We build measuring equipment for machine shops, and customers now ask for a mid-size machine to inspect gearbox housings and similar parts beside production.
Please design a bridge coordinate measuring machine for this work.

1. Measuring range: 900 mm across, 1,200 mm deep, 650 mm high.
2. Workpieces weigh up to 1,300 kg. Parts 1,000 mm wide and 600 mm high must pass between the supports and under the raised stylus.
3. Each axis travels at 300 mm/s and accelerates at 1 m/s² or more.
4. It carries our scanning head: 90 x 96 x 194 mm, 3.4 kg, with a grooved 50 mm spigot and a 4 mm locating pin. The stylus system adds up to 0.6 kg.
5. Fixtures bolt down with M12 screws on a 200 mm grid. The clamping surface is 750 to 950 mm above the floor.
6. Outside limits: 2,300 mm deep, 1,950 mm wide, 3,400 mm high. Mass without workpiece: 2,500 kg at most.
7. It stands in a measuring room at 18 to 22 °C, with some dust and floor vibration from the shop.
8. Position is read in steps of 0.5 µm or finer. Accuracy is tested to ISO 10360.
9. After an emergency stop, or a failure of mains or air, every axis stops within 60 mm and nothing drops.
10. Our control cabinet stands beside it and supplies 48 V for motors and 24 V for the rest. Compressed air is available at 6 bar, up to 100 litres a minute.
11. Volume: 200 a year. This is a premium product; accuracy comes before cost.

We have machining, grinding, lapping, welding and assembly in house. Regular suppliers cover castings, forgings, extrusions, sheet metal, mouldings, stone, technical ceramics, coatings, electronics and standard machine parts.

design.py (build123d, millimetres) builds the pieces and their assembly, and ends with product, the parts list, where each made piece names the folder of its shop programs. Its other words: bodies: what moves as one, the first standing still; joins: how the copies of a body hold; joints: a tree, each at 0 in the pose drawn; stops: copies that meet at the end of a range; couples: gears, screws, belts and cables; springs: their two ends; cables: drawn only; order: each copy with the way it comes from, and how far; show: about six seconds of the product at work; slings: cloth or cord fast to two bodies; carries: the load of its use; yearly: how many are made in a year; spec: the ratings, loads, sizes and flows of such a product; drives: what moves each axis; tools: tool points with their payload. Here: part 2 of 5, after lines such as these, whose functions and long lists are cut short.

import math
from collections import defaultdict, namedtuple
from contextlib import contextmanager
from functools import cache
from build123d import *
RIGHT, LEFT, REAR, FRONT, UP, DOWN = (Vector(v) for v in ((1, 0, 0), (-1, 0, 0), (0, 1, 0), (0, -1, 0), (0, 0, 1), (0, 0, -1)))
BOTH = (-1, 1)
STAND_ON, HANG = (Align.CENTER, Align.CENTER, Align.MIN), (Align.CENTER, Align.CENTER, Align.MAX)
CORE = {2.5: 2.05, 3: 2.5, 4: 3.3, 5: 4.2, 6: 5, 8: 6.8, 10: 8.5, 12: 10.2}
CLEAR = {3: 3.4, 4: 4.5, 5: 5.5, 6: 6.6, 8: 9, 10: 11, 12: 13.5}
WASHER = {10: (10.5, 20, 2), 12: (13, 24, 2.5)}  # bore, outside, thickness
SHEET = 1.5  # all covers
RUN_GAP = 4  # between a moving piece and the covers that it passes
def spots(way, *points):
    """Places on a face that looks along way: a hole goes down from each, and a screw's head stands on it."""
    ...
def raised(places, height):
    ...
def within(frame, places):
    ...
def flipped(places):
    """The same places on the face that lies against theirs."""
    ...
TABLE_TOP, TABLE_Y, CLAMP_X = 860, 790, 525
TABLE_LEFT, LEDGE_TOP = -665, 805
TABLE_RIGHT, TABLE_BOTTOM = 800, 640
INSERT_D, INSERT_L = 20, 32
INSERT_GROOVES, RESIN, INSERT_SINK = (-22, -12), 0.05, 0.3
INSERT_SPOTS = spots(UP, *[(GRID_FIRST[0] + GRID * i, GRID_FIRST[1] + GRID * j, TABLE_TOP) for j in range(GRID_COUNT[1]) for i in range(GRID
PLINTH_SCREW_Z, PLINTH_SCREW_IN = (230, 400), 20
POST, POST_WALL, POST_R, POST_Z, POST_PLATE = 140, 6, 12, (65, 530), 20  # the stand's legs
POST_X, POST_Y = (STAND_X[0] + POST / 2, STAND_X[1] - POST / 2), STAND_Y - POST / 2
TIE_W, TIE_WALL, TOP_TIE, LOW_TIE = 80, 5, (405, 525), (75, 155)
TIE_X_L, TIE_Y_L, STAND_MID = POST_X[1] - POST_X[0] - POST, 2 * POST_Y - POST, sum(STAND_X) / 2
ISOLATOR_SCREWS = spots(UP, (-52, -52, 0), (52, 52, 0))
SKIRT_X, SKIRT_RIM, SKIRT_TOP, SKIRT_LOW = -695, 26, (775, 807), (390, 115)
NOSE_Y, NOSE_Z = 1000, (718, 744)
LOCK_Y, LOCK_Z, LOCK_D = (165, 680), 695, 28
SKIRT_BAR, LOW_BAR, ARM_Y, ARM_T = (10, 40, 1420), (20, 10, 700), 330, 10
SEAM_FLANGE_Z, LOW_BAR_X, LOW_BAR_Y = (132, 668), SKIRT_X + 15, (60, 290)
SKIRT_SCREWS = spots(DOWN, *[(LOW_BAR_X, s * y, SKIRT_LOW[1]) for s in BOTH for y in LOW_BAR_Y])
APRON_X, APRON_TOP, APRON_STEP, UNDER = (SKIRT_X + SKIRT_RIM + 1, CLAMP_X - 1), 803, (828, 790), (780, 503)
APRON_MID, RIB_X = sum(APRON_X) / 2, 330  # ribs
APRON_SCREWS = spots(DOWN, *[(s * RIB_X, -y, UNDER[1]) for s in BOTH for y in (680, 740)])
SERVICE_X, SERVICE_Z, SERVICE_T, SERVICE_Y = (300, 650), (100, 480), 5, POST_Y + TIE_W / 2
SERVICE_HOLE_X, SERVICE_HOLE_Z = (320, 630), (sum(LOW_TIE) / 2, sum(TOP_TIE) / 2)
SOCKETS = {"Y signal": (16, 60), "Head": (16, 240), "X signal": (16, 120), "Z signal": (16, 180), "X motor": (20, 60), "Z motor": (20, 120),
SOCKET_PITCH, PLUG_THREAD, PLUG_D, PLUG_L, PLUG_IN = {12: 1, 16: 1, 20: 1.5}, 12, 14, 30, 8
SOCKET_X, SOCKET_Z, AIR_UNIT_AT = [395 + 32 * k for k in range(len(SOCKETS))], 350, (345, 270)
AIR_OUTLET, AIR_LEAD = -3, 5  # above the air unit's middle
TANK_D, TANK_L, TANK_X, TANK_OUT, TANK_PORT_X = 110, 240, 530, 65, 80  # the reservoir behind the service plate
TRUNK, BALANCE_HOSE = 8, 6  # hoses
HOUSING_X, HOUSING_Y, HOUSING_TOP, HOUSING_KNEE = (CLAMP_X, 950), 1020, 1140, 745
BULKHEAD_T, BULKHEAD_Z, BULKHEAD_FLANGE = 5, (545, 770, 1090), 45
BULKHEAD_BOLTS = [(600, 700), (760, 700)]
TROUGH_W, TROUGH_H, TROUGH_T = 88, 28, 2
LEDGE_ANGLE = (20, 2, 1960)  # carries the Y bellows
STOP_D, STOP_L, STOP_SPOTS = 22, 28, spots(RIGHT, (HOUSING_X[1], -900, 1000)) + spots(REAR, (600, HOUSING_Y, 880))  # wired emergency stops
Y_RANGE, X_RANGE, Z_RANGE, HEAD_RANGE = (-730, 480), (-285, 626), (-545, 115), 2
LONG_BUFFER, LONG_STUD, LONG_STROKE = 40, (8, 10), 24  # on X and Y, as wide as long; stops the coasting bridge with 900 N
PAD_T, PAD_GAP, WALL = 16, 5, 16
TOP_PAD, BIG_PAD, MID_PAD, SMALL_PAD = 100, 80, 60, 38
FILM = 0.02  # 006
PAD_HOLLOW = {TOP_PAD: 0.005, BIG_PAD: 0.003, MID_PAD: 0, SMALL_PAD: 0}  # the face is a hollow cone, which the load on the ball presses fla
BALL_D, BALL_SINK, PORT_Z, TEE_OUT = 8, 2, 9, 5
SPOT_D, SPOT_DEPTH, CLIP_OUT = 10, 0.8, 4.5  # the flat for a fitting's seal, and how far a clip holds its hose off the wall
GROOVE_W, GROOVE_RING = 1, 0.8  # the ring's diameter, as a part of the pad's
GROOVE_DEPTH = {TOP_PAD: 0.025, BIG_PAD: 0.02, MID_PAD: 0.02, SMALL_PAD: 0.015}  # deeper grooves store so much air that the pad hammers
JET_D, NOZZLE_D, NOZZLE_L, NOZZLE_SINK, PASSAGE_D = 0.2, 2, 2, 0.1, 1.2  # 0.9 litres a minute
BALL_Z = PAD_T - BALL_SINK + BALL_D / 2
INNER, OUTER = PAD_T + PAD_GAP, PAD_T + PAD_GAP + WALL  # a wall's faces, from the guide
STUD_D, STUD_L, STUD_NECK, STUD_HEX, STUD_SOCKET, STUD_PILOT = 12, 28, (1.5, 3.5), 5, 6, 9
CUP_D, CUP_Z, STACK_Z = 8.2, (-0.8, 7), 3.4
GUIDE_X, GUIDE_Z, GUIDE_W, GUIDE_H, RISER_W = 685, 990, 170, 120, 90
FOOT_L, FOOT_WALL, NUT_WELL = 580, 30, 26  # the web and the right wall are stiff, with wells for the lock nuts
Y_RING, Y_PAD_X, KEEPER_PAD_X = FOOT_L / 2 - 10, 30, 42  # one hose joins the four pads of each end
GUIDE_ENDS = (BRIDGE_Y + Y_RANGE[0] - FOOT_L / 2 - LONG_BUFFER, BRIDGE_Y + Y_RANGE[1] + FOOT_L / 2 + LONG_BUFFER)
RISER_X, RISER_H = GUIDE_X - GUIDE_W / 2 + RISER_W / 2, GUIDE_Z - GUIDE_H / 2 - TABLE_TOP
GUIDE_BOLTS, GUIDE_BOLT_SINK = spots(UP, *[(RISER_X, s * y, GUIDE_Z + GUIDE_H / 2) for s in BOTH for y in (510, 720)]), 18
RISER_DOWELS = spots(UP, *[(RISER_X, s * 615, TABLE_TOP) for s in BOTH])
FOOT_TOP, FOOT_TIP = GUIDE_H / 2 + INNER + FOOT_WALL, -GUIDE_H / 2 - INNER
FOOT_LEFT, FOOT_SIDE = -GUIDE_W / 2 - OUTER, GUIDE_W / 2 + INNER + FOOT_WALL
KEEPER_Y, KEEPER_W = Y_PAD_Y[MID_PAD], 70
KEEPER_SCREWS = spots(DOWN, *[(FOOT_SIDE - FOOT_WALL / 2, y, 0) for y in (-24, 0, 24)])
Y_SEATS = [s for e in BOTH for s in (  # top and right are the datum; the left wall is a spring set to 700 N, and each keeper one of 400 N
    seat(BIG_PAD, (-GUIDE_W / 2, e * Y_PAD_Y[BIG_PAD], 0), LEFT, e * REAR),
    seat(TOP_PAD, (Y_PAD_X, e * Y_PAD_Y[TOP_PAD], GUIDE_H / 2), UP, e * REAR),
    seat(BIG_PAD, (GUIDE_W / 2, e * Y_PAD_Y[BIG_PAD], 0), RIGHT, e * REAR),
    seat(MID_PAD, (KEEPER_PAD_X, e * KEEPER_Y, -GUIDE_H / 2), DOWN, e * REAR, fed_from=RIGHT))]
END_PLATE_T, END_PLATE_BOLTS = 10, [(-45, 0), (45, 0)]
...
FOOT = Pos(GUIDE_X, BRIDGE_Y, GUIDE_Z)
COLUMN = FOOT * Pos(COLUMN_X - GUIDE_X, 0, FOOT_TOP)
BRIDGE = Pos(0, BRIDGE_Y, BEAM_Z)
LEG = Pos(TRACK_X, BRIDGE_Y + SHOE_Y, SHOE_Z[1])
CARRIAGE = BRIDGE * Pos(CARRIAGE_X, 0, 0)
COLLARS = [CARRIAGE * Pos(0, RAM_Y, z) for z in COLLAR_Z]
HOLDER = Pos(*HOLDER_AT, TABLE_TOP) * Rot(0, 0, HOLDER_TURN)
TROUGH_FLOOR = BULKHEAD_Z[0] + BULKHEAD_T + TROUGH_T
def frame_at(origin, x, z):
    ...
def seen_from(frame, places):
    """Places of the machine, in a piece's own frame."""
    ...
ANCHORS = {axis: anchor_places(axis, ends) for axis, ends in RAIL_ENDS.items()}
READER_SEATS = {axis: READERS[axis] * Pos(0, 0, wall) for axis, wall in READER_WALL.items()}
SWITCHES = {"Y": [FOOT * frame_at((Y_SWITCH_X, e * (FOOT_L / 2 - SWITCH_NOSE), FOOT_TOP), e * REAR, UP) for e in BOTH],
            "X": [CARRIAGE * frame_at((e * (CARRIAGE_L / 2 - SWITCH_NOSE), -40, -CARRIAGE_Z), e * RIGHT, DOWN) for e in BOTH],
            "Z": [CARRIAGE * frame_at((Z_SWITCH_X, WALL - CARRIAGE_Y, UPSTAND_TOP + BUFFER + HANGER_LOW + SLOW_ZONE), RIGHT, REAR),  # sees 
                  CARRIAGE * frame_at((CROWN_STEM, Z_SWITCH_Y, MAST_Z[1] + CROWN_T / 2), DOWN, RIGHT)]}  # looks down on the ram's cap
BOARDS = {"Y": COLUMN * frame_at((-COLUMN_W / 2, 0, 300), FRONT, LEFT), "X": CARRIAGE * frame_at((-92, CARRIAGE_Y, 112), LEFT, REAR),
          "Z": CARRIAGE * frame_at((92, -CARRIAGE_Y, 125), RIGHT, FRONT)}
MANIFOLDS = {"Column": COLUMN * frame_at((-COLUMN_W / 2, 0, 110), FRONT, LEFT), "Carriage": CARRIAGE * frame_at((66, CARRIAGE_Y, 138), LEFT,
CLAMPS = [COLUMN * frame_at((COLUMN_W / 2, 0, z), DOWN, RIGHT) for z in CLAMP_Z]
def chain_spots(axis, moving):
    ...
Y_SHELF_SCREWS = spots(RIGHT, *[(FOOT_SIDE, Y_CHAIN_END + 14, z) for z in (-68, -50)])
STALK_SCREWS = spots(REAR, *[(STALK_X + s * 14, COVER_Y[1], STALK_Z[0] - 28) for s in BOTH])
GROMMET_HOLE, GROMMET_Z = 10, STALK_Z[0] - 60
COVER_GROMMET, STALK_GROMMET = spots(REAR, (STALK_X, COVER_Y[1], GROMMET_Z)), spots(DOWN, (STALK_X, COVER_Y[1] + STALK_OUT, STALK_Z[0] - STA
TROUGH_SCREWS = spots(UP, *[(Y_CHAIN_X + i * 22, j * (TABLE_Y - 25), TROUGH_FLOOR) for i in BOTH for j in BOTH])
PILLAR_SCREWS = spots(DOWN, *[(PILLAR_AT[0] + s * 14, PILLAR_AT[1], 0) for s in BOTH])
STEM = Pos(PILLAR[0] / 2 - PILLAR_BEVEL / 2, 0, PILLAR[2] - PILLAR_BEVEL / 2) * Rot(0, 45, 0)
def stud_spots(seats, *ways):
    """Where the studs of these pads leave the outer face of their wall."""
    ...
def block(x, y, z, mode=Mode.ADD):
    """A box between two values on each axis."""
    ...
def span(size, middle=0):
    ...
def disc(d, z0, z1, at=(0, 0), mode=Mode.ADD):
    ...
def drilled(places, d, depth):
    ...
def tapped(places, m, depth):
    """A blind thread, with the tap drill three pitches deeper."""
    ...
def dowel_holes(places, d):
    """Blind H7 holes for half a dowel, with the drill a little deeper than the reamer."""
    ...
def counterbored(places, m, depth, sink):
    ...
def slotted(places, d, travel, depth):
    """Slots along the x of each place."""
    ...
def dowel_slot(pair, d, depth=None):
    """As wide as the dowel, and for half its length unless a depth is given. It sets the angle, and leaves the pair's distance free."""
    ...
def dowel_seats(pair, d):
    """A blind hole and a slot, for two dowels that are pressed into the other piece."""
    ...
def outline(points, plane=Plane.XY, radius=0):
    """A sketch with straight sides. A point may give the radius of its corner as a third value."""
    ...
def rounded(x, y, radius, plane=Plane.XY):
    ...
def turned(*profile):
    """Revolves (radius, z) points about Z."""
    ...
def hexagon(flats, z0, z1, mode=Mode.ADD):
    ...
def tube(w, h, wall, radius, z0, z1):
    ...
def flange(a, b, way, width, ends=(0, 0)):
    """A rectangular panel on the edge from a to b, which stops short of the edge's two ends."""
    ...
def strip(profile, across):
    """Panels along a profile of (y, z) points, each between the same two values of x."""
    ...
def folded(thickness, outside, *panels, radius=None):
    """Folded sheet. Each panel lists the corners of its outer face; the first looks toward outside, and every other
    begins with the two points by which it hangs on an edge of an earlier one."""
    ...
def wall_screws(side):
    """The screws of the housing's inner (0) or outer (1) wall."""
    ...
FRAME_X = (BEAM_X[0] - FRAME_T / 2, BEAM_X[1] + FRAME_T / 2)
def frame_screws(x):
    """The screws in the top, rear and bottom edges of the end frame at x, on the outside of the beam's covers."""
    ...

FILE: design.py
def leg_cover_corners(row):
    """Inner front, outer front, outer rear and inner rear corner of the leg's cover at one height."""
    left, front, rear, z = row
    inner = SHOE_W / 2 + LEG_LEAN * z
    return [(inner, front, z), (left, front, z), (left, rear, z), (inner, rear, z)]


def make_leg_cover():
    low, top = leg_cover_corners(LEG_COVER_LOW), leg_cover_corners(LEG_COVER_TOP)
    with BuildPart() as cover:
        add(folded(SHEET, LEFT, [low[1], top[1], top[2], low[2]], [low[1], top[1], top[0], low[0]], [low[2], top[2], top[3], low[3]]))
    return cover.part


def make_leg_plate():
    low, top = leg_cover_corners(LEG_COVER_LOW), leg_cover_corners(LEG_COVER_TOP)
    with BuildPart() as plate:
        add(folded(SHEET, LEFT, [low[0], top[0], top[3], low[3]]))
        drilled(raised(LEG_SCREWS, SHEET), CLEAR[5], SHEET)
    return plate.part


HOOD_CORNER = (HOOD_STEP[0], HOOD_INNER[1] + (HOOD_CREASE[1] - HOOD_INNER[1]) * (HOOD_STEP[0] - HOOD_INNER[0]) / (HOOD_CREASE[0] - HOOD_INNER[0]))
HOOD_SHOULDER = COVER_Z[0] - 3.5
HOOD_POST_L = round(HOOD_OUTER[0] - SHEET - COLUMN_FACE - COLUMN_W)
HOOD_SCREWS = raised(seen_from(BRIDGE, within(COLUMN, HOOD_POSTS)), HOOD_POST_L + SHEET)


def upright(a, b, low, top):
    """An upright panel between two points of the plan, hung on its edge at a."""
    return [(*a, low), (*a, top), (*b, top), (*b, low)]


def make_column_front():
    inner, top = HOOD_INNER[:2], COVER_Z[1]
    face = [(*inner, HOOD_LOW), (*inner, HOOD_SHOULDER), (*HOOD_CORNER, HOOD_SHOULDER), (*HOOD_CORNER, top), (*HOOD_CREASE, top), (*HOOD_CREASE, HOOD_LOW)]
    with BuildPart() as cover:
        add(folded(SHEET, FRONT, face, upright(inner, (inner[0], HOOD_INNER[2]), HOOD_LOW, HOOD_SHOULDER),
                   upright(HOOD_CORNER, (HOOD_STEP[1], COVER_Y[0] - 2), HOOD_SHOULDER + 4, top),
                   upright(HOOD_CREASE, HOOD_OUTER, HOOD_LOW, top), upright(HOOD_OUTER, (HOOD_OUTER[0], -0.5), HOOD_LOW, top)))
        drilled(HOOD_SCREWS[:2], CLEAR[8], SHEET)
    return cover.part


def make_column_rear():
    rear, top = COVER_Y[1] + SHEET, COVER_Z[1]
    with BuildPart() as cover:
        add(folded(SHEET, REAR, upright((HOOD_STEP[0], rear), (HOOD_OUTER[0], rear), HOOD_LOW, top), upright((HOOD_OUTER[0], rear), (HOOD_OUTER[0], 0.5), HOOD_LOW, top),
                   upright((HOOD_STEP[0], rear), (HOOD_INNER[0], HOOD_INNER[2] + 2), HOOD_LOW, HOOD_SHOULDER)))
        drilled(HOOD_SCREWS[2:], CLEAR[8], SHEET)
        drilled(raised(frame_screws(FRAME_X[1])[1], SHEET), CLEAR[4], SHEET)
    return cover.part


def make_column_roof():
    rear = COVER_Y[1] + SHEET
    with BuildPart() as roof:
        extrude(outline([HOOD_CORNER, HOOD_CREASE, HOOD_OUTER, (HOOD_OUTER[0], rear), (HOOD_STEP[1], rear), (HOOD_STEP[1], COVER_Y[0] - 2)], Plane.XY.offset(COVER_Z[1]), 2), SHEET, dir=UP)
        drilled(raised(frame_screws(FRAME_X[1])[0], SHEET), CLEAR[4], SHEET)
    return roof.part


def make_column_shoulder():
    edge = COVER_Y[0] + 8
    with BuildPart() as plate:
        extrude(outline([HOOD_INNER[:2], (HOOD_STEP[0] - 2, HOOD_CORNER[1] + 1), (HOOD_STEP[1], edge), (HOOD_INNER[0], edge)], Plane.XY.offset(HOOD_SHOULDER), 2), SHEET, dir=UP)
    return plate.part


# ======== Covers of the tower
def tower_side(x):
    """The outline of a front side of the tower, which steps over the beam's bellows."""
    low, step = COVER_Z[0], COVER_Y[0] - RUN_GAP
    return [(x, y, z) for y, z in ((TOWER_FRONT, low), (TOWER_FRONT, TOWER_TOP - SHEET), (TOWER_SEAM - 0.5, TOWER_TOP - SHEET), (TOWER_SEAM - 0.5, TOWER_LOW), (step, TOWER_LOW), (step, low))]


def make_tower_front():
    with BuildPart() as cover:
        add(folded(SHEET, FRONT, upright((-TOWER_X, TOWER_FRONT), (TOWER_X, TOWER_FRONT), COVER_Z[0], TOWER_TOP - SHEET), tower_side(-TOWER_X)))
    return cover.part


def make_tower_right_side():
    with BuildPart() as side:
        add(folded(SHEET, RIGHT, [(x, max(y, TOWER_FRONT + SHEET), z) for x, y, z in tower_side(TOWER_X)]))
    return side.part


def make_tower_roof():
    with BuildPart() as roof:
        extrude(rounded((-TOWER_X, TOWER_X), (TOWER_FRONT, TOWER_SEAM - 0.5), 2, Plane.XY.offset(TOWER_TOP)), SHEET, dir=DOWN)
        drilled(ROOF_SCREWS, CLEAR[4], SHEET)
    return roof.part


TOWER_FLOOR_SCREWS = [p for arm in FLOOR_ARMS for p in within(arm, raised(FLOOR_SCREW, SHEET))]


def make_tower_floor():
    x, rear, way, nose = TOWER_X - SHEET, COVER_Y[0] - RUN_GAP, HEAD_W / 2 + 4, RAM_Y - HEAD_D / 2 - 4
    with BuildPart() as floor:
        extrude(outline([(-x, TOWER_FRONT + SHEET, SHEET), (x, TOWER_FRONT + SHEET), (x, rear), (way, rear), (way, nose, 6), (-way, nose, 6), (-way, rear), (-x, rear)],
                        Plane.XY.offset(FLOOR_Z)), SHEET, dir=DOWN)
        drilled(TOWER_FLOOR_SCREWS, CLEAR[4], SHEET)
    return floor.part


def make_floor_arm():
    profile = [*[(-CARRIAGE_Y, z) for z in FLOOR_ARM_Z], *[(y, FLOOR_Z) for y in FLOOR_ARM_Y]]
    with BuildPart() as arm:  # reaches over the tray's lip, so that no cover touches the ram's collars
        add(folded(SHELF_T, REAR, *strip(profile, span(FLOOR_ARM_W))))
        drilled(raised(FLOOR_ARM_SCREWS, SHELF_T), CLEAR[5], SHELF_T)
        drilled(FLOOR_SCREW, 4, SHELF_T)
    return arm.part


def make_tower_nose():
    x, root, tip = TOWER_X - SHEET, TOWER_FRONT - SHEET * BEAK_OUT / math.hypot(BEAK_OUT, BEAK_HALF), TOWER_FRONT - BEAK_OUT
    with BuildPart() as nose:
        add(folded(SHEET, FRONT, *strip([(root, BEAK_Z + BEAK_HALF), (tip, BEAK_Z), (root, BEAK_Z - BEAK_HALF)], (-x, x))))
    return nose.part


def make_nose_cheek():
    with BuildPart() as cheek:
        extrude(outline([(TOWER_FRONT, BEAK_Z + BEAK_HALF + 1), (TOWER_FRONT - BEAK_OUT, BEAK_Z, 3), (TOWER_FRONT, BEAK_Z - BEAK_HALF - 1)], Plane.YZ), SHEET / 2, both=True)
    return cheek.part


TOWER_BACK = [(TOWER_SEAM + 0.5, TOWER_TOP), (TOWER_REAR, TOWER_TOP), (TOWER_REAR, TOWER_FLARE[0]), TOWER_FLARE[1:], (TOWER_FLARE[1], TOWER_LOW)]
TOWER_SCREW_Y = TOWER_SEAM + 10


def make_tower_back():
    with BuildPart() as back:
        add(folded(SHEET, UP, *strip(TOWER_BACK, (SHEET - TOWER_X, TOWER_X - SHEET))))
        slotted([frame_at((0, TOWER_REAR, z), RIGHT, REAR) for z in VENT_Z], VENT[1], VENT[0], SHEET)
    return back.part


def make_tower_rear_side():
    with BuildPart() as side:
        extrude(outline([*TOWER_BACK, (TOWER_SEAM + 0.5, TOWER_LOW)], Plane.YZ), SHEET / 2, both=True)
        drilled(spots(RIGHT, *[(SHEET / 2, TOWER_SCREW_Y, z) for z in TOWER_SCREW_Z]), CLEAR[4], SHEET)
    return side.part


# ======== Granite, and what stands on it
TRACK_BLOCKS = [Pos(TRACK_X, y - s * BLOCK_D / 2, LEDGE_TOP) for s, y in zip(BOTH, TRACK_Y)]
TRACK_SCREW_X = -6
TABLE_THREADS = [(raised(GUIDE_BOLTS, TABLE_TOP - GUIDE_Z - GUIDE_H / 2), 12, 28), ([p for b in TRACK_BLOCKS for p in within(b, raised(BLOCK_SCREWS, LEDGE_TOP - TRACK_Z[1]))], 6, 16),
                 ([p for s in BOTH for p in spots(s * REAR, *[(x, s * TABLE_Y, z) for x, z in BULKHEAD_BOLTS])], 8, 20)]  # bonded by the stone works


def make_table():
    with BuildPart() as table:
        block((TABLE_LEFT, TABLE_RIGHT), (-TABLE_Y, TABLE_Y), (TABLE_BOTTOM, TABLE_TOP))
        block((TABLE_LEFT, -CLAMP_X), (-TABLE_Y, TABLE_Y), (LEDGE_TOP, TABLE_TOP), Mode.SUBTRACT)
        chamfer(table.faces().sort_by(Axis.Z)[-1].edges(), 2)
        drilled(INSERT_SPOTS, INSERT_D, INSERT_L + INSERT_SINK)
        for holes in TABLE_THREADS:
            drilled(*holes)
        dowel_holes(RISER_DOWELS, 12)
    return table.part


TRACK_H = TRACK_Z[1] - TRACK_Z[0]
TRACK_SECTION = [(TRACK_W / 2 - x, z * TRACK_H) for x, z in ((TRACK_W, 0), (0, 0), (0, 1), (4, 1), (4, 0.5), (12, 0.5), (12, 1), (TRACK_W, 1))]


def make_track():
    length = TRACK_Y[1] - TRACK_Y[0]
    with BuildPart() as track:
        extrude(outline(TRACK_SECTION, Plane.XZ), length / 2, both=True)
        counterbored(spots(UP, *[(TRACK_SCREW_X, s * (length - BLOCK_D) / 2, TRACK_H) for s in BOTH]), 5, TRACK_H, 5.5)
    return track.part


def make_track_block():
    high, bed = TRACK_Z[1] - LEDGE_TOP, TRACK_Z[0] - LEDGE_TOP
    with BuildPart() as end:
        extrude(rounded(span(BLOCK_W), span(BLOCK_D), 6), high, dir=UP)
        block(span(TRACK_W + 0.4), span(BLOCK_D), (bed, high), Mode.SUBTRACT)
        counterbored(BLOCK_SCREWS, 6, high, 7)
        tapped(spots(UP, (TRACK_SCREW_X, 0, bed)), 5, 12)
        drilled(spots(FRONT, (0, -BLOCK_D / 2, TRACK_STOP_Z)), 5, BLOCK_D)
    return end.part


def make_track_stop():
    with BuildPart() as plate:  # covers the track's end
        extrude(rounded(span(TRACK_W), (2, TRACK_Z[1] - LEDGE_TOP), 2, Plane.XZ), TRACK_STOP_T / 2, both=True)
        drilled(spots(FRONT, (0, -TRACK_STOP_T / 2, TRACK_STOP_Z)), CLEAR[5], TRACK_STOP_T)
    return plate.part


HEAD_SOCKET = spots(UP, (0, 0, SPIGOT_H))


def make_probe_head():
    r = SPIGOT_D / 2 - 0.02
    with BuildPart() as head:
        block(span(HEAD_W), span(HEAD_D), (-HEAD_H, 0))
        chamfer(head.edges().filter_by(Axis.Z), 3)
        turned((0, 0), (r, 0), (r, WEDGE_Z - r + WEDGE_R), (WEDGE_R, WEDGE_Z), (r, WEDGE_Z + r - WEDGE_R), (r, SPIGOT_H - 1), (r - 1, SPIGOT_H), (0, SPIGOT_H))
        disc(HEAD_PIN_D - 0.01, 0, 5, HEAD_PIN)
        drilled(HEAD_SOCKET, PLUG_THREAD, PLUG_IN + 1)
        block(span(76 + 2 * HEAD_RANGE), span(80.06), (-170.03, -19.97), Mode.SUBTRACT)  # room of the x stage
        disc(50, -HEAD_H, -170, mode=Mode.SUBTRACT)
    return head.part


def make_head_x_stage():
    with BuildPart() as stage:  # a leaf-spring parallelogram with its moving coil
        block(span(76), span(80), (-170, -20))
        block(span(64.06), span(64 + 2 * HEAD_RANGE), (-164.03, -25.97), Mode.SUBTRACT)
        disc(46, -170, -164, mode=Mode.SUBTRACT)
    return stage.part


def make_head_y_stage():
    with BuildPart() as stage:
        block(span(64), span(64), (-164, -26))
        block(span(50.06), span(50.06), (-154 - HEAD_RANGE, -36 + HEAD_RANGE), Mode.SUBTRACT)
        disc(38, -164, -154, mode=Mode.SUBTRACT)
    return stage.part


def make_head_z_stage():
    with BuildPart() as stage:  # ends in the magnetic seat of the stylus plate
        block(span(50), span(50), (-154, -36))
        disc(36, PLATE_Z + 4, -154)
        disc(PLATE_D + 7, PLATE_Z, PLATE_Z + 4)
    return stage.part


def make_stylus_plate():
    with BuildPart() as plate:
        turned((0, 0), (0, -PLATE_T), (PLATE_D / 2 - 6, -PLATE_T), (PLATE_D / 2, -4), (PLATE_D / 2, 0))
        disc(5, -PLATE_T - 6, -PLATE_T)
    return plate.part


CUBE_HOLES = [p for way in (UP, DOWN, LEFT, RIGHT, FRONT, REAR) for p in spots(way, way * (CUBE / 2))]


def make_stylus_cube():
    with BuildPart() as cube:
        Box(CUBE, CUBE, CUBE)
        Sphere(CUBE * 0.6, mode=Mode.INTERSECT)
        drilled(CUBE_HOLES, 5, 8)
    return cube.part


def make_stylus():
    with BuildPart() as stylus:
        turned((0, 6), (0, -STYLUS_L + TIP_D / 2), (2, -STYLUS_L + TIP_D / 2), (2, -10), (5.5, -6), (5.5, 0), (2.5, 0), (2.5, 6))
    return stylus.part


def make_stylus_ball():
    with BuildPart() as ball:
        Sphere(TIP_D / 2)
    return ball.part


def make_holder_base():
    with BuildPart() as base:
        extrude(rounded(span(HOLDER_BASE[0]), span(HOLDER_BASE[1]), 4), HOLDER_BASE[2], dir=UP)
        counterbored(PILLAR_SCREWS, 8, HOLDER_BASE[2], 22)
        drilled(HOLDER_BOLT, CLEAR[12], HOLDER_BASE[2])
        drilled(HOLDER_BOLT, 20, 14)
        tapped(KNOB_SPOT, 6, 14)
    return base.part


HOLDER_BOLT = raised(seen_from(HOLDER, [min(INSERT_SPOTS, key=lambda p: (p.position - HOLDER.position).length)]), HOLDER_BASE[2])
PILLAR_FOOT = (12, 30)  # how far it stands out, and how high


def make_holder_pillar():
    w, d, h, (toe, step) = PILLAR[0] / 2, PILLAR[1], PILLAR[2], PILLAR_FOOT
    with BuildPart() as pillar:
        extrude(outline([(-w, 0), (w + toe, 0), (w + toe, step), (w, step, 7), (w, h - PILLAR_BEVEL), (w - PILLAR_BEVEL, h), (-w, h)], Plane.XZ), d / 2, both=True)
        tapped([Pos(-PILLAR_AT[0], -PILLAR_AT[1]) * p for p in PILLAR_SCREWS], 8, 18)
        tapped([STEM], 6, 12)
    return pillar.part


def make_holder_knob():
    r = KNOB_D / 2
    with BuildPart() as knob:
        turned((0, -12), (3, -12), (3, 0), (r - 4, 0), (r - 4, KNOB_H / 2), (r, KNOB_H / 2), (r, KNOB_H, 2), (0, KNOB_H))
    return knob.part


def make_sphere_stem():
    with BuildPart() as stem:
        turned((0, -9), (3, -9), (3, 0), (8, 0), (8, 14), (5, STEM_L - SPHERE_D / 2), (0, STEM_L - SPHERE_D / 2))
    return stem.part


def make_reference_sphere():
    with BuildPart() as ball:
        Sphere(SPHERE_D / 2)
    return ball.part


CONSOLE_SLOPE = 7
CONSOLE_TOP = Pos(0, 0, CONSOLE[2]) * Rot(CONSOLE_SLOPE, 0, 0)


def make_console():
    w, d, h = CONSOLE
    with BuildPart() as case:
        extrude(rounded(span(w - 16), span(d - 16), 10, Plane.XY.offset(CONSOLE_FOOT[1])), 28 - CONSOLE_FOOT[1], dir=UP)
        with GridLocations(w - 48, d - 48, 2, 2):
            Cylinder(CONSOLE_FOOT[0] / 2, CONSOLE_FOOT[1], align=STAND_ON)
        extrude(rounded(span(w), span(d), 10, Plane.XY.offset(28)), h, dir=UP)
        split(bisect_by=Plane(CONSOLE_TOP), keep=Keep.BOTTOM)
    return case.part


def make_console_keys():
    with BuildPart() as keys:
        extrude(rounded(span(180), span(130), 4), 0.6, dir=UP)
        with Locations((0, 0, 0.6)), GridLocations(22, 24, 8, 5):
            Box(16, 16, 1.2, align=STAND_ON)
    return keys.part


def make_joystick():
    with BuildPart() as stick:
        turned((0, 0), (25, 0), (25, 5), (16, 12), (9, 28), (9, 36), (13, 42), (12, 76), (8, 80), (0, 80))
    return stick.part


def make_stop_button():
    with BuildPart() as button:
        turned((0, 0), (11, 0), (11, 22), (16, 24), (16, 33), (11, 38), (0, 39))
    return button.part


def make_wired_stop():
    r = STOP_D / 2
    with BuildPart() as button:  # its contacts lie in the threaded neck
        turned((0, -STOP_L), (r, -STOP_L), (r, 0), (14.5, 0), (14.5, 8), (8, 8), (8, 14), (20, 14), (20, 22), (14, 27), (0, 28))
    return button.part


def make_speed_knob():
    with BuildPart() as knob:
        turned((0, 0), (10, 0), (9, 30), (0, 30))
    return knob.part


def make_stalk_bracket():
    z, rear = STALK_Z[0], COVER_Y[1]
    with BuildPart() as bracket:
        add(folded(STALK_T, FRONT, *strip([(rear, z - 42), (rear, z), (rear + STALK_OUT + 16, z)], span(48, STALK_X)), radius=4))
        drilled(raised(STALK_SCREWS, STALK_T), CLEAR[4], STALK_T)
        drilled(STALK_GROMMET, GROMMET_HOLE, STALK_T)
    return bracket.part


def make_stalk():
    with BuildPart() as stalk:
        disc(STALK_D, 0, STALK_Z[1] - STALK_Z[0])
        disc(STALK_D - 4, 0, STALK_Z[1] - STALK_Z[0], mode=Mode.SUBTRACT)
    return stalk.part


RECEIVER_SCREW = spots(REAR, (0, RECEIVER[1] / 2, -STALK_SOCKET / 2))


def make_receiver():
    with BuildPart() as case:
        block(span(RECEIVER[0]), span(RECEIVER[1]), (-STALK_SOCKET, RECEIVER[2] - STALK_SOCKET))
        fillet(case.edges(), 3)
        disc(STALK_D + 0.1, -STALK_SOCKET, 0, mode=Mode.SUBTRACT)
        drilled(RECEIVER_SCREW, 5, RECEIVER[1] / 2)
    return case.part


# ======== Stand
def make_stand_leg():
    with BuildPart() as leg:
        tube(POST, POST, POST_WALL, POST_R, 0, POST_Z[1] - POST_Z[0])
        for z in PLINTH_SCREW_Z:
            across, high = POST / 2 - PLINTH_SCREW_IN, z - POST_Z[0]
            drilled(spots(RIGHT, (POST / 2, across, high)) + spots(REAR, (across, POST / 2, high)), 5, POST_WALL)
    return leg.part


def stand_plate(holes, thread):
    with BuildPart() as plate:
        extrude(rounded(span(POST), span(POST), POST_R), POST_PLATE, dir=UP)
        drilled(raised(holes, POST_PLATE), thread, POST_PLATE)
    return plate.part


def make_stand_top_plate():
    return stand_plate(ISOLATOR_SCREWS, 8)


def make_stand_foot_plate():
    return stand_plate(spots(UP, (0, 0, 0)), 20)


def tie(levels, length, holes=()):
    """A tube along Z, its height along Y, with a vent below and tapped holes in one side."""
    high = levels[1] - levels[0]
    with BuildPart() as bar:
        tube(TIE_W, high, TIE_WALL, 2 * TIE_WALL, -length / 2, length / 2)
        drilled(spots(FRONT, (0, -high / 2, 0)), 8, TIE_WALL)
        if holes:
            drilled(spots(RIGHT, *[(TIE_W / 2, 0, x - STAND_MID) for x in holes]), 5, TIE_WALL)
    return bar.part


def make_top_cross_tie():
    return tie(TOP_TIE, TIE_X_L, SERVICE_HOLE_X)


def make_low_cross_tie():
    return tie(LOW_TIE, TIE_X_L, SERVICE_HOLE_X)


def make_top_side_tie():
    return tie(TOP_TIE, TIE_Y_L)


def make_low_side_tie():
    return tie(LOW_TIE, TIE_Y_L)


def make_skirt_arm():
    seat_z, skin, root = TOP_TIE[1], SKIRT_X + SHEET, POST_X[0] + TIE_W / 2 - 12
    bar, (under, top), low = skin + SKIRT_BAR[0], span(SKIRT_BAR[1], LOCK_Z), SKIRT_LOW[1] + SHEET + LOW_BAR[1]
    with BuildPart() as arm:  # backs the skirt from the upper bar down to the lower one
        extrude(outline([(root, seat_z), (root, seat_z + 40), (TABLE_LEFT - 3, seat_z + 85, 8), (TABLE_LEFT - 3, top), (bar, top), (bar, under), (skin, under), (skin, low),
                         (LOW_BAR_X + LOW_BAR[0] / 2, low), (skin + 50, seat_z, 12)], Plane.XZ), ARM_T / 2, both=True)
    return arm.part


LOW_BAR_AT = Pos(LOW_BAR_X, 0, SKIRT_LOW[1] + SHEET + LOW_BAR[1] / 2)


def make_skirt_low_bar():
    with BuildPart() as bar:
        Box(LOW_BAR[0], LOW_BAR[2], LOW_BAR[1])
        drilled(seen_from(LOW_BAR_AT, raised(SKIRT_SCREWS, -SHEET)), 5, LOW_BAR[1])
    return bar.part


def make_skirt_bar():
    with BuildPart() as bar:
        Box(SKIRT_BAR[0], SKIRT_BAR[2], SKIRT_BAR[1])
        drilled(spots(LEFT, *[(-SKIRT_BAR[0] / 2, s * y, 0) for s in BOTH for y in LOCK_Y]), 8, SKIRT_BAR[0])
    return bar.part


def make_apron_rib():
    seat_z, low, top, root = TOP_TIE[1], UNDER[1] + SHEET, APRON_TOP - SHEET, -POST_Y + TIE_W / 2 - 12
    face, step, nose = -APRON_STEP[0] + 6, -POST_Y - TIE_W / 2 - 6, 9 - NOSE_Y
    slope = (APRON_STEP[1] - NOSE_Z[1]) / (NOSE_Y - 3 - APRON_STEP[0])
    deck = lambda y: (y, NOSE_Z[1] + (y + NOSE_Y - 3) * slope - SHEET - 0.3)
    with BuildPart() as rib:  # fills the apron to its nose, on which the operator leans
        extrude(outline([(root, seat_z), (step, seat_z), (step, low), (4 - UNDER[0], low), (nose, NOSE_Z[0]), deck(nose), deck(face), (face, top), (-TABLE_Y - 6, top),
                         (-TABLE_Y - 6, seat_z + 80, 12), (root, seat_z + 40)], Plane.YZ), ARM_T / 2, both=True)
        extrude(outline([(face - 6, 600), (nose + 38, NOSE_Z[0] + 5), (face - 6, 758)], Plane.YZ, 10), ARM_T / 2, both=True, mode=Mode.SUBTRACT)
        tapped([Pos(-RIB_X, 0, SHEET) * p for p in APRON_SCREWS[2:]], 5, 12)
    return rib.part


def make_levelling_foot():
    with BuildPart() as foot:
        turned((0, 0), (50, 0), (50, 10), (20, 20), (10, 20), (10, 90), (0, 90))
        hexagon(24, 20, 28)
    return foot.part


ISOLATOR_H = TABLE_BOTTOM - POST_Z[1] - POST_PLATE


def make_isolator():
    with BuildPart() as mount:
        extrude(rounded(span(POST - 6), span(POST - 6), 12), 8, dir=UP)
        turned((0, 8), (62, 8), (62, 66), (56, 76, 4), (42, 76), (42, ISOLATOR_H), (0, ISOLATOR_H))
        drilled(raised(ISOLATOR_SCREWS, 8), CLEAR[8], 8)
    return mount.part


SERVICE = frame_at((0, SERVICE_Y + SERVICE_T, 0), LEFT, REAR)  # x runs to the left, y up
SERVICE_SCREWS = spots(UP, *[(-x, z, 0) for x in SERVICE_HOLE_X for z in SERVICE_HOLE_Z])
SOCKET_SPOTS = spots(UP, *[(-x, SOCKET_Z, 0) for x in SOCKET_X])
AIR_UNIT_SCREWS = spots(UP, *[(s * 26, 0, 0) for s in BOTH])
AIR_UNIT = Pos(-AIR_UNIT_AT[0], AIR_UNIT_AT[1])
TANK = Pos(-TANK_X, AIR_UNIT_AT[1] + AIR_OUTLET, -SERVICE_T)
TANK_SCREWS = spots(UP, *[(s * 70, 0, 0) for s in BOTH])
TANK_PORTS = spots(RIGHT, (TANK_L / 2 + 22, 0, -TANK_OUT)) + spots(DOWN, (TANK_PORT_X, 0, -TANK_OUT - TANK_D / 2 - 12))  # check valve, and outlet


def make_service_plate():
    with BuildPart() as plate:
        extrude(rounded([-x for x in SERVICE_X], SERVICE_Z, 6), SERVICE_T, dir=DOWN)
        drilled(SERVICE_SCREWS, CLEAR[5], SERVICE_T)
        for place, (d, _) in zip(SOCKET_SPOTS, SOCKETS.values()):
            drilled([place], d, SERVICE_T)  # fine threads
        drilled(within(TANK, raised(TANK_SCREWS, SERVICE_T)), CLEAR[5], SERVICE_T)
        drilled([AIR_UNIT], 18, SERVICE_T)
        drilled(within(AIR_UNIT, AIR_UNIT_SCREWS), 4, SERVICE_T)
    return plate.part


def make_socket(name):
    d, code = SOCKETS[name]
    with BuildPart() as socket:
        hexagon(d + 4, 0, 3)
        disc(d, -10, 14)
        disc(d - 4, 4, 14, mode=Mode.SUBTRACT)
        with Locations(Rot(0, 0, 0), Rot(0, 0, code)):
            block(span(2), (d / 2 - 3.5, d / 2 - 1), (4, 14))  # keys
    return socket.part


def make_plug():
    with BuildPart() as plug:  # its coupling ring screws into the socket
        turned((0, -PLUG_IN), (PLUG_THREAD / 2, -PLUG_IN), (PLUG_THREAD / 2, 0), (PLUG_D / 2, 0), (PLUG_D / 2, PLUG_L - 8), (4.5, PLUG_L), (0, PLUG_L))
    return plug.part


def make_reservoir():
    with BuildPart() as tank:
        with Locations(*TANK_SCREWS, *TANK_PORTS):
            Cylinder(9, 26, align=HANG)
        for wall, mode in ((0, Mode.ADD), (1.5, Mode.SUBTRACT)):
            x, r = span(TANK_L - 2 * wall), TANK_D / 2 - wall
            revolve(outline([(x[0], 0), (x[1], 0), (x[1], r, 30 - wall), (x[0], r, 30 - wall)], Plane.XY.offset(-TANK_OUT)), Axis((0, 0, -TANK_OUT), RIGHT), mode=mode)
        drilled(TANK_SCREWS, 5, 9)
        drilled(TANK_PORTS, TRUNK + 0.2, 26)
    return tank.part

def make_air_unit():
    with BuildPart() as unit:
        block(span(64), span(30), (0, 4))
        block(span(40), span(40), (4, 44))
        with Locations(*spots(REAR, (0, 20, 24))):
            Cylinder(15, 38, align=STAND_ON)  # setting knob
        with Locations(*spots(FRONT, (0, -20, 24))):
            Cylinder(18, 70, align=STAND_ON)  # filter bowl
        disc(38, 44, 60)  # gauge with pressure switch
        drilled(spots(RIGHT, (20, 0, 24)), 13.16, 10)  # G1/4 inlet
        drilled(spots(DOWN, (0, AIR_OUTLET, 0)), TRUNK + 0.2, 8)  # push-in outlet
        drilled(raised(AIR_UNIT_SCREWS, 4), CLEAR[4], 4)
    return unit.part


# ======== Inside the side housing
def bulkhead(side):
    """A plate on the table's end face, with flanges for both walls of the housing and for the chain's trough."""
    y, (low, knee, top), inward = side * (TABLE_Y + BULKHEAD_T), BULKHEAD_Z, side * FRONT
    left, right = HOUSING_X[0] + SHEET, HOUSING_X[1] - SHEET
    face = [(x, y, z) for x, z in ((left, low), (right, low), (right, knee), (left + 70, knee), (left + 24, knee + 70), (left + 24, top), (left, top))]
    with BuildPart() as plate:
        add(folded(BULKHEAD_T, -inward, face, flange((left, y, TABLE_TOP + 10), (left, y, top), inward, BULKHEAD_FLANGE),
                   flange((right, y, low + 12), (right, y, knee), inward, BULKHEAD_FLANGE), flange((TABLE_RIGHT + 20, y, low), (right - 20, y, low), inward, BULKHEAD_FLANGE)))
        drilled(spots(-inward, *[(x, y, z) for x, z in BULKHEAD_BOLTS]), CLEAR[8], BULKHEAD_T)
        drilled([p for wall in (0, 1) for p in raised(wall_screws(wall), -SHEET) if p.position.Y * side > 0], 5, BULKHEAD_T)
        drilled([p for p in raised(TROUGH_SCREWS, -TROUGH_T) if p.position.Y * side > 0], 5, BULKHEAD_T)
    return plate.part


def make_front_bulkhead():
    return bulkhead(-1)


def make_rear_bulkhead():
    return bulkhead(1)


TROUGH = Pos(Y_CHAIN_X, 0, TROUGH_FLOOR)


def make_chain_trough():
    x, y, z = TROUGH_W / 2, TABLE_Y - 6, -TROUGH_T
    floor = [(-x, -y, z), (x, -y, z), (x, y, z), (-x, y, z)]
    with BuildPart() as trough:
        add(folded(TROUGH_T, DOWN, floor, flange(*floor[1:3], UP, TROUGH_H), flange(floor[3], floor[0], UP, TROUGH_H)))
        drilled(seen_from(TROUGH, TROUGH_SCREWS), CLEAR[5], TROUGH_T)
        drilled(seen_from(TROUGH, chain_spots("Y", False)), 5.4, TROUGH_T)  # for M4 clinch nuts
    return trough.part


def make_bellows_ledge():
    leg, wall, length = LEDGE_ANGLE
    with BuildPart() as angle:
        extrude(outline([(0, 0), (leg, 0), (leg, wall), (wall, wall), (wall, leg), (0, leg)], Plane.XZ), length / 2, both=True)
    return angle.part


RISER = Pos(RISER_X, 0, TABLE_TOP)


def make_guide_riser():
    with BuildPart() as riser:
        block(span(RISER_W), (-TABLE_Y, TABLE_Y), (0, RISER_H))
        drilled(spots(DOWN, *[(0, p.position.Y, 0) for p in GUIDE_BOLTS]), CLEAR[12], RISER_H)
        dowel_seats(seen_from(RISER, flipped(RISER_DOWELS)), 12)
        dowel_holes(seen_from(RISER, raised(RISER_DOWELS, RISER_H)), 12)
    return riser.part


GUIDE = Pos(GUIDE_X, 0, GUIDE_Z)
GUIDE_THREADS = [p for s, y in zip(BOTH, GUIDE_ENDS) for p in spots(s * REAR, *[(x, y, z) for x, z in END_PLATE_BOLTS])]


def make_y_guide():
    with BuildPart() as guide:
        block(span(GUIDE_W), GUIDE_ENDS, span(GUIDE_H))
        chamfer(guide.edges().filter_by(Axis.Y), 1.5)
        drilled(seen_from(GUIDE, GUIDE_BOLTS), CLEAR[12], GUIDE_H)
        drilled(seen_from(GUIDE, GUIDE_BOLTS), WASHER[12][1] + 2, GUIDE_BOLT_SINK)
        drilled(GUIDE_THREADS, 10, 25)
        dowel_seats(seen_from(GUIDE, flipped(raised(RISER_DOWELS, RISER_H))), 12)
    return guide.part


def anchor_holes(axis, end):
    return within(ANCHORS[axis][end], ANCHOR_SCREWS)


def make_guide_end_plate():
    with BuildPart() as plate:
        extrude(outline([(Y_SWITCH_X - 15, FOOT_TOP + SWITCH[2]), (Y_SWITCH_X - 15, 50), (-70, -35), (FOOT_SIDE + 52, -35), (FOOT_SIDE + 52, 20), (30, FOOT_TOP + SWITCH[2])], Plane.XZ, 6),
                END_PLATE_T, dir=FRONT)
        drilled(spots(REAR, *[(x, 0, z) for x, z in END_PLATE_BOLTS]), CLEAR[10], END_PLATE_T)
        drilled(spots(REAR, (Y_BUFFER_AT[0], 0, Y_BUFFER_AT[1])), LONG_STUD[0], END_PLATE_T)
        drilled(seen_from(GUIDE * Pos(0, GUIDE_ENDS[0]), anchor_holes("Y", 0)), 5, END_PLATE_T)
    return plate.part


# ======== Air bearings
def air_pad(d):
    """Air enters at the rim and leaves by a nozzle in the middle; a cross and a ring of grooves spread its pressure. The ball sits in a socket at the back."""
    ring_r = GROOVE_RING * d / 2
    with BuildPart() as pad:
        turned((0, PAD_HOLLOW[d]), (d / 2 - 0.5, 0), (d / 2, 0.5), (d / 2, PAD_T - 1), (d / 2 - 1, PAD_T), (0, PAD_T))
        with BuildSketch():
            Circle(ring_r + GROOVE_W / 2)
            Circle(ring_r - GROOVE_W / 2, mode=Mode.SUBTRACT)
            Rectangle(2 * ring_r, GROOVE_W)
            Rectangle(GROOVE_W, 2 * ring_r)
        extrude(amount=GROOVE_DEPTH[d], mode=Mode.SUBTRACT)
        with Locations((0, 0, BALL_Z)):
            Sphere(BALL_D / 2, mode=Mode.SUBTRACT)
        port = spots(RIGHT, (d / 2, 0, PORT_Z))
        drilled(port, SPOT_D, SPOT_DEPTH)
        drilled(port, 5, SPOT_DEPTH + 7)
        drilled(port, CORE[5], d / 2)
        with Locations(*spots(LEFT, (0, 0, PORT_Z))):
            Cone(CORE[5] / 2, 0, 0.75, align=STAND_ON, mode=Mode.SUBTRACT)  # the drill's point
        disc(NOZZLE_D, 0, NOZZLE_SINK + NOZZLE_L, mode=Mode.SUBTRACT)  # the nozzle stops on its floor
        disc(PASSAGE_D, 0, PORT_Z - 1, mode=Mode.SUBTRACT)
    return pad.part


def make_top_pad():
    return air_pad(TOP_PAD)


def make_large_pad():
    return air_pad(BIG_PAD)


def make_medium_pad():
    return air_pad(MID_PAD)


def make_small_pad():
    return air_pad(SMALL_PAD)


def make_nozzle():
    return ring(JET_D, NOZZLE_D - 0.04, NOZZLE_L)


def air_fitting(back, bore_back):
    """A swivel fitting for 4 mm hose along X; its body and its bore reach so far behind the stud."""
    hose = SPOT_DEPTH + TEE_OUT
    with BuildPart() as fitting:
        disc(5, -5, 0)
        disc(8, 0, 1)  # seal
        block((-back, 7), span(8), (1, hose + 4))
        drilled(spots(RIGHT, (7, 0, hose)), 4.1, 7 + bore_back)
        disc(2, -5, hose, mode=Mode.SUBTRACT)
    return fitting.part


def make_air_tee():
    return air_fitting(7, 7)


def make_air_elbow():
    return air_fitting(4, 2)


STUD_END = [(STUD_D / 2, STUD_L - 0.8), (STUD_D / 2 - 0.8, STUD_L), (0, STUD_L)]


def make_ball_stud():
    with BuildPart() as stud:  # M12 x 1
        turned((0, 0), (BALL_D / 2, 0), (BALL_D / 2, STUD_NECK[0]), (STUD_D / 2, STUD_NECK[1]), *STUD_END)
        Sphere(BALL_D / 2)
        hexagon(STUD_HEX, STUD_L - STUD_SOCKET, STUD_L, Mode.SUBTRACT)
        disc(STUD_HEX, STUD_L - STUD_PILOT, STUD_L, mode=Mode.SUBTRACT)
    return stud.part


def make_spring_stud():
    bore, (mouth, floor) = CUP_D / 2, CUP_Z
    with BuildPart() as stud:  # M12 x 1
        turned((0, floor), (bore, floor), (bore, mouth), (STUD_D / 2 - 0.8, mouth), (STUD_D / 2, mouth + 0.8), *STUD_END)
        hexagon(STUD_HEX, STUD_L - STUD_SOCKET, STUD_L, Mode.SUBTRACT)
        disc(STUD_HEX, STUD_L - STUD_PILOT, STUD_L, mode=Mode.SUBTRACT)
    return stud.part


def ring(bore, outside, height):
    with BuildPart() as part:
        disc(outside, 0, height)
        disc(bore, 0, height, mode=Mode.SUBTRACT)
    return part.part


def make_disc_spring_stack():
    return ring(4.2, 8, CUP_Z[1] - STACK_Z)  # eight of DIN 2093 A 8 in series: 210 N, pressed from a free height of 4.8


def make_pad_ball():
    with BuildPart() as ball:
        Sphere(BALL_D / 2)
    return ball.part


def stud_holes(places):
    drilled(places, STUD_D, WALL + 4)  # M12 x 1


# ======== Castings; each is drawn as cast, with stock on the faces that are then milled
STOCK, SIDE_STOCK, DRAFT, POCKET_DRAFT = 3, 2, math.tan(math.radians(1.1)), math.tan(math.radians(1.6))


def channel(half, back, tip, sides, web=WALL):
    """The section of a U as cast, open toward -v: from the guide's half width, and the web's outer face, the tips and the two sides as milled."""
    floor, top, low = back - web, back + STOCK, tip - STOCK
    inner = lambda v: half + INNER - 3 + (floor - v) * POCKET_DRAFT
    left, right = ([(outer + (top - low) * DRAFT, top), (outer, low), (inner(low), low), (inner(floor), floor, 6)] for outer in (abs(u) + SIDE_STOCK for u in sides))
    return right + [(-u, *rest) for u, *rest in left[::-1]]


def cast_window(x, y, plane, depth):
    """A window through a web, with draft; the plane lies on the web's outer face."""
    grow = depth * math.tan(math.radians(3))
    loft([rounded(x, y, 10, plane), rounded((x[0] - grow, x[1] + grow), (y[0] - grow, y[1] + grow), 10, plane.offset(-depth))], mode=Mode.SUBTRACT)


def fixture_holes(places, depth):
    """Holes for the bolts of a milling fixture. The wells for their heads end in the drill's point."""
    d, sink = FIXTURE_WELL
    drilled(places, FIXTURE_HOLE, depth)
    drilled(places, d, sink)
    with Locations(*raised(places, -sink)):
        Cone(0, d / 2, d / 2 / math.tan(math.radians(59)), align=HANG, mode=Mode.SUBTRACT)


def foot_casting(stock=False):
    """Drawn along Z: a U over the guide. Its ends stay as cast."""
    section = channel(GUIDE_W / 2, FOOT_TOP, FOOT_TIP, (FOOT_LEFT, FOOT_SIDE), FOOT_WALL)
    end = lambda z: FOOT_L / 2 - (FOOT_TOP - z) * DRAFT
    low, top = FOOT_TIP - STOCK, FOOT_TOP + STOCK
    with BuildPart() as foot:
        extrude(outline(section, Plane.XZ), FOOT_L, both=True)
        extrude(outline([(-end(low), low), (end(low), low), (end(top), top), (-end(top), top)], Plane.YZ), FOOT_L, both=True, mode=Mode.INTERSECT)
        if not stock:
            block((FOOT_LEFT, FOOT_SIDE), span(2 * FOOT_L), (FOOT_TIP, FOOT_TOP), Mode.INTERSECT)
    return foot.part


def reader_window(axis, frame):
    at = frame.inverse() * READER_SEATS[axis]
    extrude(rounded(*READER_WINDOW, 7, Plane(at)), READER_WALL[axis] - INNER + 6, dir=-Plane(at).z_dir, mode=Mode.SUBTRACT)
    tapped(within(at, READER_SCREWS), 4, 9)


def switch_holes(*frames):
    tapped([p for f in frames for p in within(f, SWITCH_SCREWS)], 3, 9)


def drive_holes(frame, wall):
    """Through a wall of this thickness."""
    drilled(within(frame, DRIVE_SCREWS), 6, wall)
    drilled(within(frame, DRIVE_DOWELS[:1]), 5, wall)
    dowel_slot(within(frame, DRIVE_DOWELS), 5)


COLUMN_ON_FOOT = FOOT.inverse() * COLUMN
FOOT_COLUMN_SCREWS = within(COLUMN_ON_FOOT, spots(DOWN, *[(x, y, 2 - FOOT_WALL) for x, y in COLUMN_BOLTS]))
FOOT_DOWELS = within(COLUMN_ON_FOOT, flipped(COLUMN_DOWELS))
KEEPERS = [Pos(0, e * KEEPER_Y, FOOT_TIP) for e in BOTH]


def make_guided_foot():
    with BuildPart() as foot:
        add(foot_casting())
        fixture_holes(FOOT_FIXTURE, FOOT_WALL)
        drilled(WALL_FIXTURE, FIXTURE_HOLE, FOOT_SIDE - FOOT_LEFT)
        stud_holes(stud_spots(Y_SEATS, UP, LEFT, RIGHT))
        drilled(raised(stud_spots(Y_SEATS, UP, RIGHT), FOOT_WALL - WALL), NUT_WELL, FOOT_WALL - WALL)
        drilled(FOOT_COLUMN_SCREWS, CLEAR[10], FOOT_WALL)
        drilled(raised(FOOT_COLUMN_SCREWS, 3), 18, 3)
        dowel_seats(FOOT_DOWELS, 8)
        tapped([p for k in KEEPERS for p in within(k, KEEPER_SCREWS)], 6, 16)
        reader_window("Y", FOOT)
        switch_holes(*seen_from(FOOT, SWITCHES["Y"]))
        tapped(within(Y_DRIVE, DRIVE_SCREWS), 6, 14)
        dowel_seats(within(Y_DRIVE, DRIVE_DOWELS), 5)
        tapped(Y_SHELF_SCREWS, 5, 11)
        tapped([Rot(0, 0, turn) * p for turn in (0, 180) for p in Y_BRACKET_SCREWS], 4, 9)
    return foot.part


KEEPER_STUD = spots(DOWN, (KEEPER_PAD_X, 0, -WALL))


def make_keeper():
    with BuildPart() as keeper:
        extrude(rounded((KEEPER_PAD_X - 22, FOOT_SIDE), span(KEEPER_W), 6), WALL, dir=DOWN)
        drilled(KEEPER_STUD, STUD_D, WALL)
        drilled(raised(KEEPER_SCREWS, WALL), CLEAR[6], WALL)
    return keeper.part


def drafted(x, y, parting, z, radius):
    """The section of a hollow casting that is drawn along X: the flanks lean in from the parting."""
    a, b = ((abs(v - parting)) * DRAFT for v in x)
    return outline([(x[0], y[0] + a, radius), (parting, y[0]), (x[1], y[0] + b, radius), (x[1], y[1] - b, radius), (parting, y[1]), (x[0], y[1] - a, radius)], Plane.XY.offset(z))


def column_depth(z):
    """The column carries all of the bridge's yaw, and so is as deep as its cover allows, up to the neck that passes the beam's tray."""
    return COLUMN_D[1] + (COLUMN_D[0] - COLUMN_D[1]) * max(1 - z / (COLUMN_H - COLUMN_NECK), 0)


def column_section(z, wall=0):
    return drafted(span(COLUMN_W - 2 * wall), span(column_depth(z) - 2 * wall), 0, z, 8)


def column_body(stock=0):
    with BuildPart() as body:
        loft([column_section(z) for z in (-stock, COLUMN_H - COLUMN_NECK, COLUMN_H + stock)], ruled=True)
    return body.part


def column_core(prints=1):
    with BuildPart() as core:
        ends = ((CAST_END, 5), (CAST_END + 5, 0), (COLUMN_H - COLUMN_NECK, 0), (COLUMN_H - CAST_END - 5, 0), (COLUMN_H - CAST_END, 5))
        loft([column_section(z, COLUMN_WALL + bevel) for z, bevel in ends], ruled=True)
        for d, z in zip(COLUMN_PRINTS, ((-prints, CAST_END + 2), (COLUMN_H - CAST_END - 2, COLUMN_H + prints))):
            disc(d, *z)
    return core.part


COLUMN_TUBE_HOLE = spots(LEFT, (-COLUMN_W / 2, 45, 430))
LEG_TOP_DOWELS, COLUMN_TOP_DOWELS = (seen_from(post, within(BRIDGE, places)) for post, places in zip((LEG, COLUMN), BEAM_DOWELS))


def make_column():
    with BuildPart() as column:
        add(column_body())
        add(column_core(), mode=Mode.SUBTRACT)
        tapped(spots(DOWN, *[(x, y, 0) for x, y in COLUMN_BOLTS]) + seen_from(COLUMN, within(BRIDGE, BEAM_BOLTS[1])), 10, 19)
        dowel_holes(COLUMN_DOWELS + COLUMN_TOP_DOWELS, 8)
        drilled(HOOD_POSTS, 8, COLUMN_WALL)
        drilled(COLUMN_TUBE_HOLE, 16, COLUMN_WALL)
        drilled(seen_from(COLUMN, within(BOARDS["Y"], BOARD_SCREWS)), 3, COLUMN_WALL)
        drilled(seen_from(COLUMN, within(MANIFOLDS["Column"], MANIFOLD_SCREWS) + [p for at in CLAMPS for p in within(at, CLAMP_SCREWS)]), 4, COLUMN_WALL)
    return column.part


def leg_section(z, wall=0, radius=6):
    """The leg tapers from the beam down to the shoe; its inner face stands upright over the top bit."""
    f, top_x, top_y = z / LEG_H, LEG_FACE - LEG_TOP_W - TRACK_X, span(BEAM_W, -SHOE_Y)
    x = (-SHOE_W / 2 + (top_x + SHOE_W / 2) * f + wall, SHOE_W / 2 + LEG_LEAN * min(z, LEG_H - LEG_NECK) - wall)
    y = [s * SHOE_L / 2 + (t - s * SHOE_L / 2) * f - s * wall for s, t in zip(BOTH, top_y)]
    return drafted(x, y, LEG_PARTING, z, radius)


def leg_body(stock=0):
    with BuildPart() as body:
        loft([leg_section(z) for z in (-stock, LEG_H - LEG_NECK, LEG_H + stock)], ruled=True)
    return body.part


LEG_PRINTS = ((24, LEG_PARTING + 12, 0), (PRINT_D, LEG_X - TRACK_X, -SHOE_Y))  # diameter and place of the core's ends


def leg_core(prints=1):
    with BuildPart() as core:
        ends = ((CAST_END, 4), (CAST_END + 4, 0), (LEG_H - LEG_NECK, 0), (LEG_H - CAST_END - 4, 0), (LEG_H - CAST_END, 4))
        loft([leg_section(z, LEG_WALL + bevel, 3) for z, bevel in ends], ruled=True)
        for (d, *at), z in zip(LEG_PRINTS, ((-prints, CAST_END + 2), (LEG_H - CAST_END - 2, LEG_H + prints))):
            disc(d, *z, at)
    return core.part


def make_support_leg():
    with BuildPart() as leg:
        add(leg_body())
        add(leg_core(), mode=Mode.SUBTRACT)
        tapped(spots(DOWN, *[(x, y, 0) for x, y in SHOE_SCREWS]), 6, 15)
        tapped(seen_from(LEG, within(BRIDGE, BEAM_BOLTS[0])), 10, 19)
        dowel_holes(SHOE_DOWELS, 5)
        dowel_holes(LEG_TOP_DOWELS, 8)
        drilled(LEG_SCREWS, 5, LEG_WALL + 2)
    return leg.part


SHOE_H, SHOE_BALL = SHOE_Z[1] - SHOE_Z[0], LEDGE_TOP + FILM + BALL_Z - SHOE_Z[1]


def make_shoe():
    with BuildPart() as shoe:
        extrude(rounded(span(SHOE_W), span(SHOE_L), 6), SHOE_H, dir=DOWN)
        block(span(SHOE_SLOT[0]), span(SHOE_L), (-SHOE_SLOT[1], 0), Mode.SUBTRACT)
        counterbored(spots(DOWN, *[(x, y, -SHOE_H) for x, y in SHOE_SCREWS]), 6, SHOE_H, 10)
        dowel_seats(flipped(SHOE_DOWELS), 5)
        with Locations((LEFT_PAD_X, 0, SHOE_BALL)):
            Sphere(BALL_D / 2, mode=Mode.SUBTRACT)
    return shoe.part


def carriage_casting(stock=False):
    """Drawn along Y: a U round the beam, whose web stands up to carry the upper collar."""
    section = [(-v, u, *r) for u, v, *r in channel(BEAM_H / 2, CARRIAGE_Y, WALL - CARRIAGE_Y, span(2 * CARRIAGE_Z))]
    front, rear, end = -CARRIAGE_Y - STOCK, CARRIAGE_Y - WALL + STOCK, CARRIAGE_L / 2 + SIDE_STOCK
    lean = lambda y: (WALL - CARRIAGE_Y - y) * DRAFT
    with BuildPart() as carriage:
        extrude(outline(section, Plane.YZ), CARRIAGE_L, both=True)
        extrude(outline([(s * (end + (rear - y) * DRAFT), y) for s, y in ((-1, rear), (1, rear), (1, front), (-1, front))]), CARRIAGE_L, both=True, mode=Mode.INTERSECT)
        if not stock:
            block(span(CARRIAGE_L), (-CARRIAGE_Y, CARRIAGE_Y - WALL), (-CARRIAGE_Z, CARRIAGE_Z), Mode.INTERSECT)
        loft([rounded(span(UPSTAND_W + 2 * lean(y)), (CARRIAGE_Z - 14, UPSTAND_TOP + lean(y) - lean(-CARRIAGE_Y)), 8, Plane.XZ.offset(-y))
              for y in (front if stock else -CARRIAGE_Y, WALL - CARRIAGE_Y)])
        if stock:
            fillet(carriage.edges().filter_by_position(Axis.Z, CARRIAGE_Z, CARRIAGE_Z + 3 * STOCK).filter_by_position(Axis.X, *span(UPSTAND_W + 2)).filter_by_position(Axis.Y, front, 0), STOCK)
        for x, z in (((-115, -45), (12, 95)), ((-50, 50), (-135, -75))):
            cast_window(x, z, Plane.XZ.offset(-front + 1), WALL + 5)
    return carriage.part


def cheek_screws(side):
    return spots(side * RIGHT, *[(side * CARRIAGE_L / 2, y, z) for y, z in CHEEK_SCREWS])


FRONT_DOWELS = [seen_from(CARRIAGE, within(c, COLLAR_DOWELS)) for c in COLLARS]


def make_carriage():
    with BuildPart() as carriage:
        add(carriage_casting())
        fixture_holes(WEB_FIXTURE, WALL)
        fixture_holes(FLANGE_FIXTURE, 2 * CARRIAGE_Z)
        stud_holes(stud_spots(X_SEATS, UP, DOWN, FRONT))
        tapped(BACK_SCREWS, 6, 16)
        drilled([p for c in COLLARS for p in seen_from(CARRIAGE, within(c, COLLAR_SCREWS))], 6, WALL)
        drilled(spots(FRONT, *[(s * RAM_W / 4, -CARRIAGE_Y, COLLAR_Z[1]) for s in BOTH]), 9, WALL)  # for the key that squares the ram
        for pair in (BACK_DOWELS, *FRONT_DOWELS):
            dowel_seats(pair, 5)
        drilled(BASE_SCREWS, 8, WALL + 4)
        drilled([p for arm in FLOOR_ARMS for p in within(arm, FLOOR_ARM_SCREWS)], 5, WALL)
        tapped(cheek_screws(-1) + cheek_screws(1), 4, 10)
        switch_holes(*seen_from(CARRIAGE, SWITCHES["X"] + SWITCHES["Z"][:1]))
        tapped(seen_from(CARRIAGE, within(BOARDS["Z"], BOARD_SCREWS)), 3, 8)
    return carriage.part
